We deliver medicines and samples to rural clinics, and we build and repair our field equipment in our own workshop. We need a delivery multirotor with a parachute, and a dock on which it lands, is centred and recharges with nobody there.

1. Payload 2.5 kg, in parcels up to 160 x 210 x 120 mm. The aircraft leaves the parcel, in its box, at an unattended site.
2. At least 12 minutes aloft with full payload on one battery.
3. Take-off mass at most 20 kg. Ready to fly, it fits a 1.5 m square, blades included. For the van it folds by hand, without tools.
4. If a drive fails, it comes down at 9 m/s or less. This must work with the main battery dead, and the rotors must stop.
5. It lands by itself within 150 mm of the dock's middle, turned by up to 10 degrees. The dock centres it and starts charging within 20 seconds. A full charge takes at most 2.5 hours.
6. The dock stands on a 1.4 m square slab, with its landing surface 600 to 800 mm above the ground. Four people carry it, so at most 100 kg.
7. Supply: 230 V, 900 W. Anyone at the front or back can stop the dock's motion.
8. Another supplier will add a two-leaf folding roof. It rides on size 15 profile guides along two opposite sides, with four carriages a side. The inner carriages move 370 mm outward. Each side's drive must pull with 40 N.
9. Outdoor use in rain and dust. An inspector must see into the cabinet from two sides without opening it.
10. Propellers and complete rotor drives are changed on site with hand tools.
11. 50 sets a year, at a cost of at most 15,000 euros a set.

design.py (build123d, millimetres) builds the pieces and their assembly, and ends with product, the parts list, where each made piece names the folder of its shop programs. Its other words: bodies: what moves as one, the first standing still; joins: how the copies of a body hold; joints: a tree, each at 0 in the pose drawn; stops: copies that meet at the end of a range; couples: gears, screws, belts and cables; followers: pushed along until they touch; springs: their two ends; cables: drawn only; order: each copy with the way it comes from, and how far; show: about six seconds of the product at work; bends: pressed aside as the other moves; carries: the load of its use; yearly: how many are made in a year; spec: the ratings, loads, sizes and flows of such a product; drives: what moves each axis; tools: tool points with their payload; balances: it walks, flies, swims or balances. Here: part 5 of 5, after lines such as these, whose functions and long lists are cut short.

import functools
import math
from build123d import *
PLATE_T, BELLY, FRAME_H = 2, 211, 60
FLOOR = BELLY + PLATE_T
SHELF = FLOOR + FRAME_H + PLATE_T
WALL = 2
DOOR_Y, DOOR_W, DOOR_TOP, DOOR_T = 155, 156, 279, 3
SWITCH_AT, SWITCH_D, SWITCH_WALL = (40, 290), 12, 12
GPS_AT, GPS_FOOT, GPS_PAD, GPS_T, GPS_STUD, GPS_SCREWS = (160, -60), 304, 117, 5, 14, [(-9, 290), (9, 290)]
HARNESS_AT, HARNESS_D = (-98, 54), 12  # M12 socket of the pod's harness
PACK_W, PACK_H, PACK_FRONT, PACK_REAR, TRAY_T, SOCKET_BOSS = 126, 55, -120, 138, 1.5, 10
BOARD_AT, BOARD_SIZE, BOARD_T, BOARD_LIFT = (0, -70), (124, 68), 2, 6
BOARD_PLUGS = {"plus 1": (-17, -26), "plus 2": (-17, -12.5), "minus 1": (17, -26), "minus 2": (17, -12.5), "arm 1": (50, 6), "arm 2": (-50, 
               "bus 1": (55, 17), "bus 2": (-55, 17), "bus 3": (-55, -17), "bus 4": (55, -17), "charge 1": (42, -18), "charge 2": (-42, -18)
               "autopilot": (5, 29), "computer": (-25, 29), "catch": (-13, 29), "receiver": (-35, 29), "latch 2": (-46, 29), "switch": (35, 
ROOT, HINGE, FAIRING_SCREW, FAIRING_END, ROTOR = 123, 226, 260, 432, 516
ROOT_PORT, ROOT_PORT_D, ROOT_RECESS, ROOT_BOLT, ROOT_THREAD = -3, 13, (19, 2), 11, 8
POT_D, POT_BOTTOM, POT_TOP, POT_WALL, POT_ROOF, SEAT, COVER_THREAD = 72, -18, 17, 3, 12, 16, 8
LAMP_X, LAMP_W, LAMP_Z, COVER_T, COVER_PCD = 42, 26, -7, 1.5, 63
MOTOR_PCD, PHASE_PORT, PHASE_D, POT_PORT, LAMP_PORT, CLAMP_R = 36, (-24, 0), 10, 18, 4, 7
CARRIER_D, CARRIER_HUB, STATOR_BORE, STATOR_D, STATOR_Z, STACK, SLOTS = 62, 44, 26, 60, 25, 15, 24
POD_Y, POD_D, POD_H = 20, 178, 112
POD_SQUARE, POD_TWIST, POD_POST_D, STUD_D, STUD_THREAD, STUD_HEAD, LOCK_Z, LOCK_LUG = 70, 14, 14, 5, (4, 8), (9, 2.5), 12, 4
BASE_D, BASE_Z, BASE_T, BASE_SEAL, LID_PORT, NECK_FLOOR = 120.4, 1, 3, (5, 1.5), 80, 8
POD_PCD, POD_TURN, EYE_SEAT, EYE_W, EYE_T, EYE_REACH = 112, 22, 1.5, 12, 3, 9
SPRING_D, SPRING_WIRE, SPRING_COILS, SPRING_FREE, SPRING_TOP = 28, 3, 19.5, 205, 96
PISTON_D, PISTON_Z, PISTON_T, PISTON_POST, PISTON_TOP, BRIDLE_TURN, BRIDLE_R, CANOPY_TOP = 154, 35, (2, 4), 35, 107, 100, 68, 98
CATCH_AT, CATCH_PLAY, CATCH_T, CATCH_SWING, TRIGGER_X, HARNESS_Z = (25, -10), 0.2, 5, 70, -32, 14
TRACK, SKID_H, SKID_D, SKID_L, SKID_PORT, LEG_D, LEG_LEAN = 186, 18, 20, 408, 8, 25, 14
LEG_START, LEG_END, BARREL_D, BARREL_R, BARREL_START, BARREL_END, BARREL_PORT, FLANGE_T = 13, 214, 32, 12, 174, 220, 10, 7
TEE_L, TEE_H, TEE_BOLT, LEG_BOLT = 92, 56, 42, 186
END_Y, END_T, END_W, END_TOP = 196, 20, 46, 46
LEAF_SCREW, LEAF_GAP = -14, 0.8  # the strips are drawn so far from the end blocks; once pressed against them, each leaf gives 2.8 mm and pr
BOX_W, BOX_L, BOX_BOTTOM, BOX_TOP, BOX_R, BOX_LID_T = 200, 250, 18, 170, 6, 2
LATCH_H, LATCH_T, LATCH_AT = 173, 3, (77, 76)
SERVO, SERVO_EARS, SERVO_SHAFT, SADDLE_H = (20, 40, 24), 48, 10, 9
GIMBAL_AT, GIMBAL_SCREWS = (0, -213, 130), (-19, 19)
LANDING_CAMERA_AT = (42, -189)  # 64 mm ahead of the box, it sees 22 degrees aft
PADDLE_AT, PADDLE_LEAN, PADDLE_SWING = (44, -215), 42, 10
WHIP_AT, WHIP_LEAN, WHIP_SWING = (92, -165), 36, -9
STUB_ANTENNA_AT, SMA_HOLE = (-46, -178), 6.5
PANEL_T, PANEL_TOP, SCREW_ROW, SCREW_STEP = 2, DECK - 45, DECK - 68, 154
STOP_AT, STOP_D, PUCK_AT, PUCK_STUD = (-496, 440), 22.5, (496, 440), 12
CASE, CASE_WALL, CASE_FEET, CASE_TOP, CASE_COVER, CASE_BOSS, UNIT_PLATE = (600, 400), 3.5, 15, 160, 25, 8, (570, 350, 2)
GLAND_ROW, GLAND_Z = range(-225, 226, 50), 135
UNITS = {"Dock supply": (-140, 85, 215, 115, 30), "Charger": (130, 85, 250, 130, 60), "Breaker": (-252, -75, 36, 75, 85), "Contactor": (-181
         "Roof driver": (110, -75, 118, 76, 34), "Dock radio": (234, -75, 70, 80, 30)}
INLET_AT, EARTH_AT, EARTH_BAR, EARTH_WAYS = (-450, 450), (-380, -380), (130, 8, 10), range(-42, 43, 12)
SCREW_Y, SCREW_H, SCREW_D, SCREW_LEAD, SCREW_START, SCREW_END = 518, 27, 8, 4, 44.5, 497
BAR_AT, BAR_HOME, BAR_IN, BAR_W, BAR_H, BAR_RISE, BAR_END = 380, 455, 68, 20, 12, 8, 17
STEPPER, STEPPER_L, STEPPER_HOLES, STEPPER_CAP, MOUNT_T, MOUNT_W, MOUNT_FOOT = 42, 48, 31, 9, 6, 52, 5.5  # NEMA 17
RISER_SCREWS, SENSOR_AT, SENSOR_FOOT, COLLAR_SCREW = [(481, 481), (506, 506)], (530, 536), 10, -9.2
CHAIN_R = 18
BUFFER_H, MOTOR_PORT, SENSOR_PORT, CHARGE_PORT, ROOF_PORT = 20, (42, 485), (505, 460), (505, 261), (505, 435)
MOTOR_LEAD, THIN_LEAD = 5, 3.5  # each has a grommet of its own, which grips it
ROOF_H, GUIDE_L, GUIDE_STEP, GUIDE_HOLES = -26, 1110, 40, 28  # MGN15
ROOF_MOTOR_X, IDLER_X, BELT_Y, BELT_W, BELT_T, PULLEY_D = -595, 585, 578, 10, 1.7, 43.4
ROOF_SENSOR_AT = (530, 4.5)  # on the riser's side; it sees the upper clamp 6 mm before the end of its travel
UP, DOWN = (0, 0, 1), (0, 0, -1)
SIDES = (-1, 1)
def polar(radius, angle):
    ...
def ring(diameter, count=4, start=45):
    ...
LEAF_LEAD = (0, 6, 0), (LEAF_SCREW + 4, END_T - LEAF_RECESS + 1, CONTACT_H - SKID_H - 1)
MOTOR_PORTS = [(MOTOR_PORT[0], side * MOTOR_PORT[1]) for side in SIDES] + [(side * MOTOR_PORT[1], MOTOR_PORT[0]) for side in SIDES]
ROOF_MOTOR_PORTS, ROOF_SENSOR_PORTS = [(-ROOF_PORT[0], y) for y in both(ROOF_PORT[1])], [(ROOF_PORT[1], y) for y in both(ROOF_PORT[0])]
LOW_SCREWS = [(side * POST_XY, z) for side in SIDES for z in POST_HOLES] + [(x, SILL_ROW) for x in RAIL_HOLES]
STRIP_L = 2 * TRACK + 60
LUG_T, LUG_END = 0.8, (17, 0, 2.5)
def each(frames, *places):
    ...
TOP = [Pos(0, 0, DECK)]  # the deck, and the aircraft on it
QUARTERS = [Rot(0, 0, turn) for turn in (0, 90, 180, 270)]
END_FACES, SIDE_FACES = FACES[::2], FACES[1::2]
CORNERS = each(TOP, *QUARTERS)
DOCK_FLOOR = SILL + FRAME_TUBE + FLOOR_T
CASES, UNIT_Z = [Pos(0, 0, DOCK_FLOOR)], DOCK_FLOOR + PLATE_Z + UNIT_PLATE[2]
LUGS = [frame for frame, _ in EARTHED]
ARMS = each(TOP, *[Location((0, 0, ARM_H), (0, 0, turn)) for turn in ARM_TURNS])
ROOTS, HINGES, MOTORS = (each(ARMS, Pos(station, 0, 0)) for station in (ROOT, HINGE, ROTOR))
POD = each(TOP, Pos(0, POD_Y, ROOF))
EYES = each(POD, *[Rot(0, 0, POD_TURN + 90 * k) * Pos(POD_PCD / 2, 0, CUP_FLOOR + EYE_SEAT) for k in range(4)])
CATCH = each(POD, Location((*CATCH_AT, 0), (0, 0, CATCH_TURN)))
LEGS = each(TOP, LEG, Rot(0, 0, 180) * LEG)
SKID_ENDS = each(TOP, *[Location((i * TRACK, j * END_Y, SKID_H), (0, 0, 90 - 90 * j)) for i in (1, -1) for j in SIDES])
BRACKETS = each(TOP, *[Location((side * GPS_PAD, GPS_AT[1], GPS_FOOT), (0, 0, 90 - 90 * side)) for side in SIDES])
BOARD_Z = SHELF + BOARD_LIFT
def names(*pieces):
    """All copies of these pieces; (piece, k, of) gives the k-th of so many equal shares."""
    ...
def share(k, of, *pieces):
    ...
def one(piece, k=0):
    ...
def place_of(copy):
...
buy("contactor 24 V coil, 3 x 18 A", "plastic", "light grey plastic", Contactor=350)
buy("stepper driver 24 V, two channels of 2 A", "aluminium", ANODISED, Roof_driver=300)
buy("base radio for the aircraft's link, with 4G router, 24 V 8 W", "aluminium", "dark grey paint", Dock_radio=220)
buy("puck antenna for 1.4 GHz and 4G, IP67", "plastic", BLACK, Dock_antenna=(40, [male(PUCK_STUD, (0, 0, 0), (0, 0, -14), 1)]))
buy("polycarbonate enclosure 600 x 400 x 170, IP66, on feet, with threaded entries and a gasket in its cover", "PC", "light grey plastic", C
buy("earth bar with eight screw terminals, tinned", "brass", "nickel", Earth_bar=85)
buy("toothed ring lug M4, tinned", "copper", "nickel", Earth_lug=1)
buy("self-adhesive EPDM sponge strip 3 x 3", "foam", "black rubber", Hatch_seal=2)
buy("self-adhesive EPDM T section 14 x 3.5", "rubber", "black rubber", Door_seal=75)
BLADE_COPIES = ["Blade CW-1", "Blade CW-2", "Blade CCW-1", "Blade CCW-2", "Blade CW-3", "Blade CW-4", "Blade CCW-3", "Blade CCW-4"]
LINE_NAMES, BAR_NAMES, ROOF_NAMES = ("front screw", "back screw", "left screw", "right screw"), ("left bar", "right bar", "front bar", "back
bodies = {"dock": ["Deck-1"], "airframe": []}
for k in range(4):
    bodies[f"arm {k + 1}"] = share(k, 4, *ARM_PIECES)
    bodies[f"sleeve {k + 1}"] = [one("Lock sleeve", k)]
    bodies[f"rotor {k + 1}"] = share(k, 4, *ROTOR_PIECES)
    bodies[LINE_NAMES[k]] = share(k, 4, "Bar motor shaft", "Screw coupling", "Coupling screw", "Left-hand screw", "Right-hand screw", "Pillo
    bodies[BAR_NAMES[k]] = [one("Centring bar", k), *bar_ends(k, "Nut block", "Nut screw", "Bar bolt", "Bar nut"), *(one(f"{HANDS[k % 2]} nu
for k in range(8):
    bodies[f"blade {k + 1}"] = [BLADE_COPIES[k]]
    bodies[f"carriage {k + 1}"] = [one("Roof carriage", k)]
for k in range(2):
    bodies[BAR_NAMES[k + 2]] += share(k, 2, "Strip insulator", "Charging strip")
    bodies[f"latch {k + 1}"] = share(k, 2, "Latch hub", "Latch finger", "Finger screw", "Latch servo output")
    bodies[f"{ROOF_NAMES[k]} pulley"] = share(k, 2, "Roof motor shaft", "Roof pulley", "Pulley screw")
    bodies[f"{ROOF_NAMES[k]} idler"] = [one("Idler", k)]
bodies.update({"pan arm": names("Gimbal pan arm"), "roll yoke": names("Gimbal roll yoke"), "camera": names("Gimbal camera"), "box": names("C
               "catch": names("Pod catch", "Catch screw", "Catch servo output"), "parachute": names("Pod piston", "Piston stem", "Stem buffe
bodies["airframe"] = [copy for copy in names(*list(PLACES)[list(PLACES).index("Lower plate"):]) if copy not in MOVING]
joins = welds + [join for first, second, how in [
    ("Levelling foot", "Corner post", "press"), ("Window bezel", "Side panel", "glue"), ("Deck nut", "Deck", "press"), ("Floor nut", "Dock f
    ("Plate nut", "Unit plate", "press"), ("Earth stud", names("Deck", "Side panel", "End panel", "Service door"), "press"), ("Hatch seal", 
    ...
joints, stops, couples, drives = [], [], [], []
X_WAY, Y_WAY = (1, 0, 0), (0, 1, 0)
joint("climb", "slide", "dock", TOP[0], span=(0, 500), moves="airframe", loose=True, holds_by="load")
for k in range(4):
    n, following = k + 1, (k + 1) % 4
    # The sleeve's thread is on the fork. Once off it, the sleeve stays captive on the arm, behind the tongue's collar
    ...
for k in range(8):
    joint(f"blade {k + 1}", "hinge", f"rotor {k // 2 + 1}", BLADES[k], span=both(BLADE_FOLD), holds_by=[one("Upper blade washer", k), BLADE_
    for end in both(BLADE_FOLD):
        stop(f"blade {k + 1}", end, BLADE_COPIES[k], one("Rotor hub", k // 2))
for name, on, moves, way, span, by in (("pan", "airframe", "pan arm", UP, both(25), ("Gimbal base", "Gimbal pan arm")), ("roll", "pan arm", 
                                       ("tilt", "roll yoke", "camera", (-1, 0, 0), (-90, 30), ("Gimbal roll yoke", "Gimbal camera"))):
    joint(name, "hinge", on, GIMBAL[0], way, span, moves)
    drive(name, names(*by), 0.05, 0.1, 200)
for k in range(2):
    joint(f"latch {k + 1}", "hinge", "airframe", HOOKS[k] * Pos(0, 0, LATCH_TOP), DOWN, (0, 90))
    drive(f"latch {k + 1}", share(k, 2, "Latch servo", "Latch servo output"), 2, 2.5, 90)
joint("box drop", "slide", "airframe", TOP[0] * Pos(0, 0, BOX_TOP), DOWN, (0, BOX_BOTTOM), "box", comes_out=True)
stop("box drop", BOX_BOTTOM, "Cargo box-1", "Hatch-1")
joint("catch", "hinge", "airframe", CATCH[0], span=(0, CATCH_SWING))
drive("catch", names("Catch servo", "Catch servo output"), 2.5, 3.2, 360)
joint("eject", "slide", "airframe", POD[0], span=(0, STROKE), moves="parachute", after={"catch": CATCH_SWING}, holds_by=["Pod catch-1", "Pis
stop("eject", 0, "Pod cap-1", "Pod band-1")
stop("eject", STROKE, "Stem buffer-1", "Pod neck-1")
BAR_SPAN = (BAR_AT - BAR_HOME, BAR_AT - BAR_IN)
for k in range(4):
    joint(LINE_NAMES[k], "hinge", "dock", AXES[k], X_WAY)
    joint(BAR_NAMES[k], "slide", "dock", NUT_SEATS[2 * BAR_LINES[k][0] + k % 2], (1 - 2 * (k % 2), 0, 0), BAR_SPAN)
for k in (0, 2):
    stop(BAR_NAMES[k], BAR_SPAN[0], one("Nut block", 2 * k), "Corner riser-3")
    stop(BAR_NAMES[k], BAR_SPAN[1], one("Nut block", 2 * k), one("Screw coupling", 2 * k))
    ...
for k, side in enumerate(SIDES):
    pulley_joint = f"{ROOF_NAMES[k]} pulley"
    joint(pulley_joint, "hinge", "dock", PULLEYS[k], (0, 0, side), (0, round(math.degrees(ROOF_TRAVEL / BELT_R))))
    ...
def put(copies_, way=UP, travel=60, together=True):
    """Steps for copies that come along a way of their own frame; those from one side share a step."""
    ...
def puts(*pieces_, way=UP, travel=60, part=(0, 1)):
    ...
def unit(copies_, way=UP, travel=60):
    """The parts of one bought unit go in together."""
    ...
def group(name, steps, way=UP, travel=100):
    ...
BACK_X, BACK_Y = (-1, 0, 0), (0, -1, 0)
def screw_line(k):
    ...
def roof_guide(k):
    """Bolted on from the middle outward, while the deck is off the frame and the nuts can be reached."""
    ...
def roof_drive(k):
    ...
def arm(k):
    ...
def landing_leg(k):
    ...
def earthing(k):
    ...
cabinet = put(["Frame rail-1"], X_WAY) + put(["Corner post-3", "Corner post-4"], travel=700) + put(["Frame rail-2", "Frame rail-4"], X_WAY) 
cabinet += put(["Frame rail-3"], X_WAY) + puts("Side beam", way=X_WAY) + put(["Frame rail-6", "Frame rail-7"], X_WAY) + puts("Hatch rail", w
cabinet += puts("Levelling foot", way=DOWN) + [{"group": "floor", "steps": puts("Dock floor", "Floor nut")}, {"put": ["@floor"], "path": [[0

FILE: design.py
control = puts("Control box", "Box gland", "Large box gland") + group("unit plate", puts("Unit plate", "Plate nut", *UNITS, "Unit screw"), travel=180) + puts("Plate screw", "Control box cover", "Control cover screw")
cabinet += [{"group": "control box", "steps": control}, {"put": ["@control box"], "path": [[0, 0, 30], [0, -850, 0]]}] + puts("Control box screw")
for k in range(2):
    cabinet += group(f"side wall {k + 1}", puts("Side panel", "Window bezel", part=(k, 2)) + puts("Window pane", "Pane clip", way=DOWN, part=(k, 2)) + puts("Clip screw", part=(k, 2)) + earthing(1 + k), heading(SIDE_FACES[k]))
cabinet += put(names("Panel screw")[2 * len(LOW_SCREWS):]) + puts("Handle", way=X_WAY)
for bolt in names("Handle bolt"):
    inward = heading(place_of(bolt), (0, 0, 60))
    cabinet.append({"put": [bolt], "path": [inward, [0, math.copysign(100, place_of(bolt).position.Y), 0]]})
for k in range(2):
    part = (k, 2)
    wall = puts("End panel", part=part) + puts("Door seal", "Door strap", way=DOWN, part=part) + puts("Service door", "Strap screw", "Stop button", "Button ring", "Dock antenna", "Dock antenna ring", part=part)
    cabinet += group(f"end wall {k + 1}", wall + earthing(3 + k) + earthing(5 + k), heading(END_FACES[k]))
cabinet += put(names("Panel screw")[:2 * len(LOW_SCREWS)]) + group("deck", puts("Deck", "Deck nut") + earthing(0) + roof_guide(0) + roof_guide(1), travel=80) + puts("Deck screw", "Deck grommet", "Narrow deck grommet")
cabinet += group("hatch", puts("Hatch", "Hatch seal")) + puts("Hatch screw", "Corner riser", "Riser screw", "Home sensor", "Roof sensor", "Sensor screw") + roof_drive(0) + roof_drive(1)

bars = group("back line", screw_line(1)) + put(("Centring bar", 0, 2), DOWN) + group("front line", screw_line(0), BACK_Y) + group("left line", screw_line(2))
for k in range(2):
    bars += group(f"{BAR_NAMES[k + 2]} with strip", put([one("Centring bar", k + 2)]) + puts("Strip insulator", "Charging strip", part=(k, 2)), X_WAY)
bars += group("right line", screw_line(3), X_WAY) + puts("Bar bolt", "Bar nut")

shelf = puts("Upper plate") + put(names("Small grommet")[2:] + ["Large grommet-2"]) + puts("Board standoff", way=DOWN) + puts("Pod post", "Knob post", "Post screw", "Pod stud")
hull = puts("Hull", "Lid seal", "Hull insert", "Safety switch", "Switch ring") + puts("Antenna bracket", way=X_WAY) + puts("Bracket screw", "GNSS antenna", "Antenna nut") + puts("Antenna plug", way=DOWN)
latch = puts("Latch frame") + puts("Locating cone", way=DOWN) + puts("Cone screw", "Servo saddle")
latch += [step for k in range(2) for step in unit(share(k, 2, "Latch servo", "Latch servo output"))] + puts("Latch servo screw") + puts("Latch hub", "Latch finger", way=DOWN) + puts("Finger screw")
nose = puts("Nose tray", "Nose grommet", "Radio") + puts("Landing camera", way=DOWN) + unit(names("Gimbal base", "Gimbal pan arm", "Gimbal roll yoke", "Gimbal camera"), DOWN) + puts("Gimbal screw", "Antenna socket")
nose += puts("Paddle antenna", "Whip antenna", "Stub antenna", way=DOWN, travel=20)
pod = puts("Pod neck", "Neck insert") + unit(names("Catch servo", "Catch servo output")) + puts("Catch servo screw", "Parachute trigger") + group("stem", puts("Piston stem") + puts("Stem buffer", travel=100), DOWN, 120)
pod += [{"put": ["Pod catch-1"], "path": [[0, 0, -40]], "turn": {"at": point(CATCH[0]), "axis": list(UP), "angle": CATCH_SWING}}] + puts("Catch screw") + puts("Pod base", "Base seal", way=DOWN)
pod += puts("Neck gasket", "Pod cup", "Bridle eye", "Pod screw", "Pod band", "Pod spring", "Pod piston", "Stem screw", travel=100) + put(["Cap magnet-1"]) + puts("Canopy", travel=100)
pod += group("pod cap", puts("Pod cap") + put(["Cap magnet-2"], DOWN))

aircraft = puts("Lower plate") + put(names("Small grommet")[:2] + ["Large grommet-1"]) + puts("Harness socket", way=DOWN) + puts("Socket ring")
for k in range(4):
    aircraft += group(f"root {k + 1}", puts("Root block", part=(k, 4)) + puts("Root dowel", way=DOWN, part=(k, 4)))
aircraft += puts("Lower root screw", "Frame web")
for k in range(2):
    aircraft += group(f"leg socket {k + 1}", puts("Leg socket", part=(k, 2)) + puts("Leg bush", way=DOWN, part=(k, 2)), DOWN, 80)
aircraft += puts("Leg socket screw", "Battery tray") + puts("Battery socket", way=BACK_Y) + puts("Socket screw")
aircraft += puts("Isolator", "Damper", way=DOWN) + puts("Upper isolator screw", "Upper damper screw") + group("upper plate", shelf)
aircraft += puts("Upper plate screw", "Power board", "Board screw", "Flight controller", "Companion computer", "RTK receiver", "Cellular modem") + group("hull", hull, travel=130)
for k in range(4):
    aircraft += group(f"fork {k + 1}", puts("Arm fork", part=(k, 4)) + puts("Fork bush", "Friction plug", way=DOWN, travel=120, part=(k, 4)), heading(ARMS[k], X_WAY), 120)
aircraft += puts("Root bolt", "Stub screw") + [step for k in range(4) for step in arm(k)]
aircraft += group("cargo latch", latch, DOWN) + puts("Lower isolator screw") + group("nose", nose, DOWN) + puts("Lower damper screw") + landing_leg(0) + landing_leg(1)
aircraft += puts("Lid", "Lid knob") + [{"group": "pod", "steps": pod}, {"put": ["@pod"], "path": [[0, 0, 60]], "turn": {"at": point(POD[0]), "axis": list(UP), "angle": -POD_TWIST}}] + puts("Pod lock screw")
aircraft += puts("Battery", way=Y_WAY, travel=300) + group("door", puts("Battery door", "Battery pad"), Y_WAY) + puts("Door screw")
for k in range(4):
    propeller = puts("Rotor hub", "Lower blade washer", part=(k, 4)) + put(BLADE_COPIES[2 * k:2 * k + 2]) + puts("Upper blade washer", "Hub plate", "Blade screw", "Blade nut", part=(k, 4))
    aircraft += group(f"propeller {k + 1}", propeller) + puts("Hub screw", part=(k, 4))
aircraft += group("cargo", puts("Cargo box", "Box lid"), DOWN, 200)  # hung on by hand while the servos hold the latches open; they are drawn shut
order = cabinet + group("centring square", bars) + puts("Mount screw", "Pillow screw", "Bar motor hood", "Hood screw") + group("aircraft", aircraft, travel=200)


def cable(d, finish, *legs):
    """Each leg is a body, a frame and points in that frame."""
    way = [(body, Vector(point(frame, *p))) for body, frame, *points in legs for p in points]
    step = lambda i: (way[i + 1][1] - way[i][1]).normalized() if 0 <= i < len(way) - 1 else Vector(0, 0, 0)
    return {"d": d, "finish": finish, "through": [[body, list(p), [round(v, 4) for v in (step(i - 1) + step(i)).normalized()]] for i, (body, p) in enumerate(way)]}


#   44.4 V, 52 A in the hover and 135 A at most: pack, its 150 A socket, two 6 mm2 leads a pole to bolted lugs on the power board, and 4 mm2 leads through each root block
#     and hinge to the four 80 A controllers. These leads are threaded from the hull outward, and end in 3.5 mm bullets, which pass the bushes.
#     Each controller feeds its motor's three phases, reads the rotor's angle from them, and feeds the lamp. Its commands come by a CAN bus that only the motors use.
#     It runs only while its RUN line is high: the safety switch and the parachute trigger's contact lie in series in it, so that firing stops all four rotors.
#   12 V 3 A from the power board: computer, radio, gimbal (with its three drivers and encoders).
#   5 V 3 A from the power board: flight controller, RTK receiver, modem, landing camera. Receiver, cameras and radio take their commands by a second CAN bus.
#   5 V 5 A from a converter of its own: the two latch servos and, by the outside harness, the parachute trigger; their pulses come from the flight controller.
#     The trigger feeds the catch's servo from its own cell, so that it fires with the pack dead.
#   50.4 V 10 A in, from the skids' contacts (plus in front) through four diodes on the power board, which block if the aircraft stands the wrong way round.
#   Video: Ethernet from gimbal to radio and from radio to computer, USB from the landing camera to the computer.
# Dock rails
#   230 V 4 A: gland, and in the sealed control box breaker, supply and charger. Deck, panels and doors each have a stud and a lead to the earth bar, which is screwed to the floor.
#   24 V 14 A from the supply: base radio, dock controller and its six sensors; through the contactor, whose coil both stop buttons break, the four bar motors
#     (each has its driver and encoder) and the roof driver with its two motors. The aircraft's calls reach the controller by the radio's Ethernet.
#   50.4 V 10 A from the charger, which the dock controller enables once the bars have closed: plus to the front bar's strip, minus to the back bar's.
# An aerial's coaxial lead is drawn as one core, and a sheathed lead of several cores as one
RED, DARK, GREY = "red rubber", "black rubber", "grey rubber"
AIR, GROUND = ("airframe", TOP[0]), ("dock", Location())


def plug(name, dx=0, dy=0, lift=18):
    """The first two points of a lead that stands on the power board."""
    x, y = BOARD_AT[0] + BOARD_PLUGS[name][0] + dx, BOARD_AT[1] + BOARD_PLUGS[name][1] + dy
    return (x, y, BOARD_Z + BOARD_T), (x, y, BOARD_Z + BOARD_T + lift)


def on_board(name, d, finish, *way, dx=0, lift=12):
    return cable(d, finish, (*AIR, *plug(name, dx, 0, lift), *way))


def round_webs(side, z):
    """A lead's way aft from the shelf's port, between the webs and the hull."""
    return (side * 92, -32, z + 10), (side * 104, -17, z + 2), (side * 106, 0, z), (side * 104, 17, z - 1)


def down_the_nose(x, y):
    """A lead's way over the shelf's front edge, past the pack's leads, to its place in the belly's port."""
    out = math.copysign(14, x) + 2 * x
    return (out, -128, 290 + y), (out, -158 - y, 278), (out - x, -166 - y, 244), (x, -160 - y, 218), (x, -160 - y, 209)


cables, COMPUTER_Y, COMPUTER_Z = [], 73, SHELF + 11
for side, pole, finish in zip(SIDES, ("plus", "minus"), (RED, DARK)):
    for n, out in ((1, 2.7), (2, -2.7)):
        x, y = BOARD_AT[0] + BOARD_PLUGS[f"{pole} {n}"][0], BOARD_AT[1] + BOARD_PLUGS[f"{pole} {n}"][1]
        loop = [(side * 5.5, PACK_FRONT - 16, 238 + out), (side * 5, -149, 239 + out), (side * 4, -160 + out, 251), (side * 3, -151 + out / 3, 263 - out), (side * 2.7, -137, 266.5 - out), (side * 2.7, -128 + out, 274.5 - out / 2)]
        over = [(side * 5, -120, 285), (side * 12, -109, 290)] if n == 1 else [(side * 4, -126, 287), (side * 9, -116, 296)]
        cables.append(cable(5.2, finish, (*AIR, *loop, *over, *[(x, y - 14, 297)] * (n == 2), (x, y, BOARD_Z + BOARD_T + 2))))

for k in range(4):
    motor, rear = (f"arm {k + 1}", MOTORS[k]), k < 2
    for d, finish, y, z, pole in ((4.5, RED, -2.3, -1.3, -3.6), (4.5, DARK, 2.3, -1.3, 3.6), (2.8, GREY, 0, 2.9, 0)):
        start = plug(f"arm {k + 1}", pole) if pole else plug(f"bus {k + 1}")
        over = [(92 if rear else 108, y, 54 - z)] + [(112, y, 49)] * rear
        coil = [(300 + 15 * n, *Vector(y, z) + Vector(*polar(7, 90 * n)))[:3] for n in range(9)]  # two turns give the 28 mm that the fold takes
        cables.append(cable(d, finish, (*AIR, *start), ("airframe", ARMS[k], *over, (ROOT + ROOT_PORT + z, y, 32), (ROOT + ROOT_PORT + z, y, 13), (ROOT + 9, y, z), (160, y, z)),
                            (f"arm {k + 1}", ARMS[k], (255, y, z), (275, y, z), *coil, (445, y, z), (465, y, z)), (*motor, (-40, y, z - 1), (-29, 2 * y, -6), (-19, 4.5 * y, POT_BOTTOM + 7))))
    for (x, y), finish in zip(ring(4.2, 3, 0), (RED, DARK, "yellow rubber")):
        cables.append(cable(3.5, finish, (*motor, (-15, 4 * y, POT_BOTTOM + 14), (-20 + x, 2 * y, 2), (PHASE_PORT[0] + x, y, POT_ROOF - 2), (PHASE_PORT[0] + x, y, STATOR_Z - 2.5))))
    cables.append(cable(2, DARK, (*motor, (20, 0, LAMP_Z), (LAMP_X, 0, LAMP_Z))))
TO_LATCH = [(76, 76, 223), (98, 99, 223), (97, 111, 222), (86, 118, 218), (84, 118, 208), (80, 114, 199), (LATCH_AT[0], LATCH_AT[1] + SERVO_SHAFT + SERVO[1] / 2, 197)]
cables += [
    on_board("autopilot", 4, GREY, (2, -24, 292), (0, POD_Y - 31, SHELF + 9)),
    on_board("computer", 3, RED, (-42, -30, 296), (-50, -8, 290), (-50, 40, 285), (-46, 60, 286), (-34, COMPUTER_Y, COMPUTER_Z)),
    on_board("receiver", 3, GREY, (-52, -30, 293), (-72, 0, 285), (-78, 23, SHELF + 6)),
    on_board("switch", 2, RED, (50, -28, 292), (54, 30, 284), (54, 105, 292), (50, 128, 293), (SWITCH_AT[0], DOOR_Y - 18, SWITCH_AT[1])),
    cable(3, DARK, (*AIR, (12, POD_Y - 31, SHELF + 9), (14, -21, 288), (18, -14, 299), (18, 48, 299), (17, 62, 289), (17, COMPUTER_Y, COMPUTER_Z))),  # flight controller to computer
    cable(3, DARK, (*AIR, (34, COMPUTER_Y, COMPUTER_Z), (44, 64, 285), (54, 46, 281), (60, 18, 281), (72, 10, 281), (78, 23, SHELF + 6))),  # computer to modem
    on_board("catch", 3.5, RED, (-36, -48, 303), (-76, -49, 297), (-86, -46, 282), (-86, -45, 266), *round_webs(-1, 238), (-100, 40, 239), (*HARNESS_AT, 231), (*HARNESS_AT, FLOOR + 6)),
    cable(2.5, RED, ("airframe", POD[0], (TRIGGER_X, -18, HARNESS_Z), (-24, -29, 18), (0, -35, 24), (20, -31, 24), (CATCH_AT[0], CATCH_AT[1] - 10, 24))),
    on_board("latch 1", 2.5, RED, (74, -46, 296), (82, -44, 282), (82, -44, 266), *round_webs(1, 236), (86, 38, 230), (72, 60, 224), *TO_LATCH),
    on_board("latch 2", 2.5, RED, (-74, -46, 296), (-82, -46, 282), (-82, -46, 266), (-72, -60, 230), *[(-x, -y, z) for x, y, z in TO_LATCH]),
    on_board("radio", 3, DARK, (-36, -110, 297), *down_the_nose(-5, 4), (-6, -170, 202), (-6, -178, 199)),
    on_board("gimbal", 3, DARK, *down_the_nose(-1.6, 4), (-1.6, -166, 192), (-1.6, -166, 186), (-1.6, -176, 179), (-1.6, GIMBAL_AT[1] + 15, 177)),
    on_board("camera", 2, GREY, *down_the_nose(6, 1), (14, -158, 201), (31, -157, 199), (44, -161, 197), (48, -163.5, 191), (48, -163.5, 185), (48, -170, 180), (48, LANDING_CAMERA_AT[1] + 9, 180)),
    cable(3, GREY, (*AIR, (1.6, GIMBAL_AT[1] + 15, 177), (1.6, -176, 179), (1.6, -166, 186), (1.6, -166, 193), (6, -167, 202), (14, -170, 203), (16, -178, 200))),  # gimbal to radio
    cable(3, GREY, (*AIR, (-17, COMPUTER_Y, COMPUTER_Z), (-17, 62, 289), (-18, 48, 299), (-18, -20, 303), (-24, -100, 304), *down_the_nose(-7, 0), (-12, -167, 202), (-16, -178, 199))),  # computer to radio
    cable(2.5, DARK, (*AIR, (0, COMPUTER_Y, COMPUTER_Z), (0, 62, 289), (2, 48, 299), (12, -20, 303), (24, -100, 304), *down_the_nose(5, -3), (13, -156, 198), (31, -156.5, 196), (44, -163, 197), (47.5, -166.5, 191), (48, -166.5, 185),
                      (45, -172, 180), (42, LANDING_CAMERA_AT[1] + 9, 180))),  # computer to landing camera
    cable(2, DARK, (*AIR, (-26, -182, 200), (-33, -180, 200), (STUB_ANTENNA_AT[0] + 7, STUB_ANTENNA_AT[1], 200))),
    # The pod's harness, in its sheath
    cable(10, DARK, ("airframe", POD[0], (TRIGGER_X - 12, 0, HARNESS_Z), (-56, 0, HARNESS_Z), (-70, 0, HARNESS_Z)), (*AIR, (-112, 30, 333), (-150, 45, 288), (-156, 48, 245), (-144, 52, 212), (HARNESS_AT[0] - 22, HARNESS_AT[1], BELLY - 9))),
    cable(2, GREY, ("parachute", POD[0], (20, 0, POD_H - WALL), (30, 6, 104), (44, 0, CANOPY_TOP - 1))),  # the cap's tether
]
for bracket, onward in zip(BRACKETS, ([(-100, -48, 290), (-96, -10, 285), (-90, 23, SHELF + 6)], [(92, -40, 298), (40, -32, 308), (-40, -32, 308), (-76, -6, 292), (-84, 22, SHELF + 6)])):
    reach, low, port = GPS_AT[0] - GPS_PAD, -GPS_STUD - 3.5, 292 - GPS_FOOT
    cables.append(cable(2, DARK, ("airframe", bracket, (reach - 9, 0, low), (reach - 16, 0, low), (11, 0, port), (-9, 0, port)), (*AIR, *onward)))
for eye, frame in zip(EYES, each(POD, *QUARTERS)):  # the bridle's four legs lie slack under the piston
    slack = [(*polar(r, angle), PISTON_Z - 3) for r, angle in ((56, 38), (BRIDLE_R - 2, 55), (BRIDLE_R, 75), (BRIDLE_R, BRIDLE_TURN - 6))]
    cables.append(cable(2.5, GREY, ("airframe", eye, (-EYE_REACH, 0, EYE_T), (-EYE_REACH, 5, EYE_T + 1.5)), ("airframe", frame, *slack), ("parachute", frame, *[(*polar(BRIDLE_R + 1, BRIDLE_TURN), PISTON_Z + up) for up in (0, 3.5)])))
for k, side in enumerate(SIDES[::-1]):
    cables.append(cable(2, DARK, (*AIR, (4 + side * 30, -200, 200), (4 + side * 35, -203, 200), (side * PADDLE_AT[0], PADDLE_AT[1] + 7, 200))))
    cables.append(cable(2, DARK, (*AIR, (87 + side * 3, 23, SHELF + 6), (88, -14, 286), (86, -44 + side * 2, 282), (86, -44 + side * 2, 266), (73, -60, 230), (76, -76 + side * 2, 223), (98, -99 + side * 2, 223), (88, -128, 224), (40, -154, 226),
                        (8, -154, 221), (side * 2, -153, 210), (side * 16, -155, 204), (side * 50, -158, 203), (side * (WHIP_AT[0] - 7), WHIP_AT[1], 200))))
    for end, finish in zip(SIDES, (RED, DARK)):  # charging leads, down the leg and along the skid
        y = end * 1.4
        cables.append(cable(2.5, finish, (*AIR, *plug(f"charge {k + 1}", 2.5 * end * side, 0, 14), (side * 78, -44 + y, 294), (side * 85, -42 + y, 281), (side * 85, -42 + y, 267), *round_webs(side, 250 + y)[:2],
                                          (side * 106, -5, 250 + y), (side * 112, 0, 250 + y), (side * 118, 0, 250 + y)),
                            ("airframe", LEGS[k], (0, side * y, BARREL_END + 8), (0, side * y, LEG_END - 4), (5, side * y, LEG_BOLT), (5, side * y, TEE_BOLT), (0, side * y, LEG_START + 4), (0, side * y, 7), (0, side * end * 12, 0), (0, side * end * 30, 0)),
                            ("airframe", SKID_ENDS[2 * k + (end > 0)], (0, -10, 0), LEAF_LEAD[0], *[Vector(LEAF_LEAD[0]) * (1 - s) + Vector(LEAF_LEAD[1]) * s for s in (0.25, 1)])))


def socket(name, k):
    """The last points of a lead that comes down to a unit in the control box."""
    x, y, length, width, height = UNITS[name]
    x, y, z = x + (k - 1) * (length - 8) / 3, y - width / 2, UNIT_Z + height / 2
    return (x, y - 12, DOCK_FLOOR + GLAND_Z - 2), (x, y - 30, DOCK_FLOOR + GLAND_Z - 22), (x, y - 26, z + 16), (x, y + 1, z)


def between(d, finish, first, second):
    return cable(d, finish, (*GROUND, *socket(*first)[::-1], *socket(*second)))


def into_box(side, gland, unit_, k):
    """A drip loop, the gland of this number in the front or back wall, and on to a unit."""
    loop = ((185, 60), (170, -45), (120, -85), (85, -45), (64, -9), (42, 0), (28, 0), (-12, 0), (-30, 0))
    return (*GROUND, *[(GLAND_ROW[gland], side * (CASE[1] / 2 + out), DOCK_FLOOR + GLAND_Z + up) for out, up in loop], *socket(unit_, k))


def dive(frame, port, way):
    """A lead that lies on the deck, and comes along this way to its grommet."""
    return ("dock", frame, *[(port[0] - way[0] * back, port[1] - way[1] * back, h) for back, h in ((26, 3), (14, 7), (5, 7.5), (0.5, 3), (0, -3), (0, -60))])


def to_earth_bar(k):
    x, y = EARTH_AT[0] + EARTH_WAYS[k], EARTH_AT[1]
    return (*GROUND, (x, y + 70, DOCK_FLOOR + 25), (x, y + 30, DOCK_FLOOR + 6), (x, y + 1, DOCK_FLOOR + EARTH_BAR[2] / 2))


GREEN = "green rubber"
cables += [
    cable(8, DARK, (*GROUND, (INLET_AT[0], 640, 4), (INLET_AT[0], 500, 4), (INLET_AT[0], INLET_AT[1] + 12, 20), (*INLET_AT, 50), (*INLET_AT, 70), (*INLET_AT, DOCK_FLOOR + 30), (*INLET_AT, DOCK_FLOOR + 60), (-380, 420, DOCK_FLOOR + 200)), into_box(1, 0, "Breaker", 0)),
    cable(4, GREEN, (*GROUND, *to_earth_bar(7)[:1:-1], (-290, -330, DOCK_FLOOR + 170)), into_box(-1, 0, "Breaker", 0)),
    between(7, DARK, ("Breaker", 1), ("Dock supply", 0)), between(7, DARK, ("Breaker", 2), ("Charger", 0)), between(4, GREY, ("Dock controller", 0), ("Charger", 1)),
    between(6, RED, ("Dock supply", 1), ("Contactor", 0)), between(5, RED, ("Dock supply", 2), ("Dock controller", 0)), between(4, RED, ("Dock supply", 2), ("Dock radio", 0)),
    between(6, RED, ("Contactor", 2), ("Dock controller", 1)), between(6, RED, ("Contactor", 2), ("Roof driver", 0)), between(4, GREY, ("Dock controller", 2), ("Roof driver", 0)), between(5, GREY, ("Dock controller", 2), ("Dock radio", 0)),
]
for k, lug in enumerate(LUGS):  # those from the far walls run along the floor, clear of the box
    near = (lug * Pos(60, 0, 70)).position
    round_box = [(near.X / 2 - 190, near.Y, DOCK_FLOOR + 24), (-390, 260, DOCK_FLOOR + 12), (-390, -200, DOCK_FLOOR + 12)] * (near.Y > 0) + [(0, -440, DOCK_FLOOR + 12), (-270, -330, DOCK_FLOOR + 15)] * (near.X > 0 > near.Y)
    cables.append(cable(4, GREEN, ("dock", lug, LUG_END, (35, 0, 8), (60, 0, 70)), (*GROUND, *round_box), to_earth_bar(k)))
for (x, y), side, gland in zip(MOTOR_PORTS, (-1, 1, -1, 1), (4, 4, 1, 9)):
    toward = lambda along, out: (along, math.copysign(out, y)) if abs(y) > abs(x) else (math.copysign(out, x), along)
    on_deck = [(*toward(18, SCREW_Y - STEPPER / 2), 14), (*toward(26, MOTOR_PORT[1] + 2), 14), (*toward(39, MOTOR_PORT[1]), 14), (x, y, 4), (x, y, -4), (x, y, -60)]
    cables.append(cable(MOTOR_LEAD, DARK, ("dock", TOP[0], *on_deck), into_box(side, gland, "Dock controller", 1)))
for corner, side, gland in zip(CORNERS, (1, 1, -1, -1), (8, 1, 2, 8)):
    (x, y), port = SENSOR_AT, SENSOR_PORT[1]
    cables.append(cable(THIN_LEAD, RED, ("dock", corner, (x + 7, y, 40), (552, y - 8, 34), (556, 505, 16), (553, port + 14, 4), (543, port + 1, 2)), dive(corner, SENSOR_PORT, (-1, 0)), into_box(side, gland, "Dock controller", 2)))
for k, side in enumerate(SIDES):
    x, y = ROOF_MOTOR_PORTS[k]
    cables.append(cable(MOTOR_LEAD, DARK, ("dock", TOP[0], (ROOF_MOTOR_X, side * 481, ROOF_H - 12), (ROOF_MOTOR_X + 1, side * 468, ROOF_H - 10), (ROOF_MOTOR_X + 9, side * 455, -14), (-573, side * 447, 8), (-550, y + side * 2, 4)), dive(TOP[0], (x, y), (1, 0)),
                        into_box(side, 3, "Roof driver", k + 1)))
    x, y = ROOF_SENSOR_PORTS[k]
    cables.append(cable(THIN_LEAD, DARK, ("dock", TOP[0], (ROOF_SENSOR_AT[0] - 5, side * 551.5, ROOF_SENSOR_AT[1]), (500, side * 552, 2.5), (x + 14, side * 552, 2), (x + 1, side * 542, 2)), dive(TOP[0], (x, y), (0, -side)),
                        into_box(side, 6, "Dock controller", 2)))
    cables.append(cable(4, GREY, ("dock", END_FACES[k], (*STOP_AT, PANEL_T - 40), (STOP_AT[0] + 15, STOP_AT[1] - 20, -75)), into_box(side, (9, 5)[k], "Contactor", 1)))
    cables.append(cable(THIN_LEAD, DARK, ("dock", END_FACES[k], (*PUCK_AT, PANEL_T - 14), (PUCK_AT[0] - 10, PUCK_AT[1] - 15, -60)), into_box(side, (5, 2)[k], "Dock radio", k + 1)))
    # The charging lead follows its bar in a rolling loop on the deck; the loop's drag chain is left off
    face, (x, y), level = BAR_AT - BAR_W / 2 - 2, CHARGE_PORT, SCREW_H + BAR_RISE
    bend = (y + BAR_AT - 200) / 2
    on_bar = [(STRIP_L / 2, face, level), (STRIP_L / 2 + 15, face - 0.5, level), (430, face - 0.5, level), (462, face - 1.5, level - 2), (474, face - 8, 16), (490, face - 10, 5), (x + 20, face - 10, 3), (x + 2 * CHAIN_R, face - 26, 3)]
    on_deck = [(x + 2 * CHAIN_R, bend, 3), (x + CHAIN_R, bend - CHAIN_R, 3), (x, bend, 3)]
    cables.append(cable(THIN_LEAD, (RED, DARK)[k], *[(body, TOP[0], *[(i, side * j, h) for i, j, h in run]) for body, run in ((BAR_NAMES[k + 2], on_bar), ("dock", on_deck))], dive(TOP[0], (x, side * y), (0, side)),
                        into_box(side, 7, "Charger", k + 1)))

ROTORS = lambda turn: {f"rotor {n}": turn for n in (1, 2, 3, 4)}
product = {
    "name": "Cargo quadcopter with parachute pod and centring dock",
    "yearly": 50,
    "pieces": pieces, "bodies": bodies, "joins": joins, "joints": joints, "stops": stops, "couples": couples, "drives": drives, "order": order, "cables": cables,
    "springs": [{"copy": "Pod spring-1", "from": ["airframe", point(POD[0], z=NECK_FLOOR)], "to": ["parachute", point(POD[0], z=SPRING_TOP)]}],
    "bends": [[one("Skid contact", k), one("Charging strip", k % 2)] for k in range(4)],
    "followers": [{"joint": "box drop", "between": ["Cargo box-1", "Latch finger-1", "Latch finger-2"], "toward": 1}],
    "tools": [{"on": "Cargo box-1", "at": point(TOP[0], z=(BOX_BOTTOM + BOX_TOP) / 2), "payload_kg": 2.5}],
    "carries": [{"on": ["Cargo box-1"], "newtons": 25}],
    "balances": True,
    "show": [
        {"move": {"left bar": BAR_AT - TRACK - END_W / 2 - BAR_W / 2, "front bar": BAR_AT - END_Y - END_T - LEAF_GAP - BAR_W / 2 - 2.5}, "seconds": 1.2},
        {"move": {"left bar": BAR_SPAN[0], "front bar": BAR_SPAN[0], **ROTORS(720)}, "seconds": 1.2},
        {"move": {"climb": 350, "tilt": -90, "pan": 25, "roll": 15, **ROTORS(3600)}, "seconds": 1.5},
        {"move": {"climb": 0, "tilt": 0, "pan": 0, "roll": 0, **ROTORS(6480)}, "seconds": 1.5},
        {"move": {"latch 1": 90, "latch 2": 90}, "seconds": 0.5},
    ],
    # With its cargo it hovers at 3550 rpm; at 4800 rpm each rotor gives 80 N for 2.4 N m, together 1.8 times the loaded weight
    "spec": {"grams": 85000, "volts": 230, "watts": 900,
             "loads": [{"on": one("Motor housing", k), "newtons": 80, "way": list(UP), "at": point(MOTORS[k], z=SEAT)} for k in range(4)]
             + [{"on": one("Bridle eye", k), "newtons": 212, "way": list(UP), "at": point(EYES[k], -EYE_REACH)} for k in range(4)]},
}
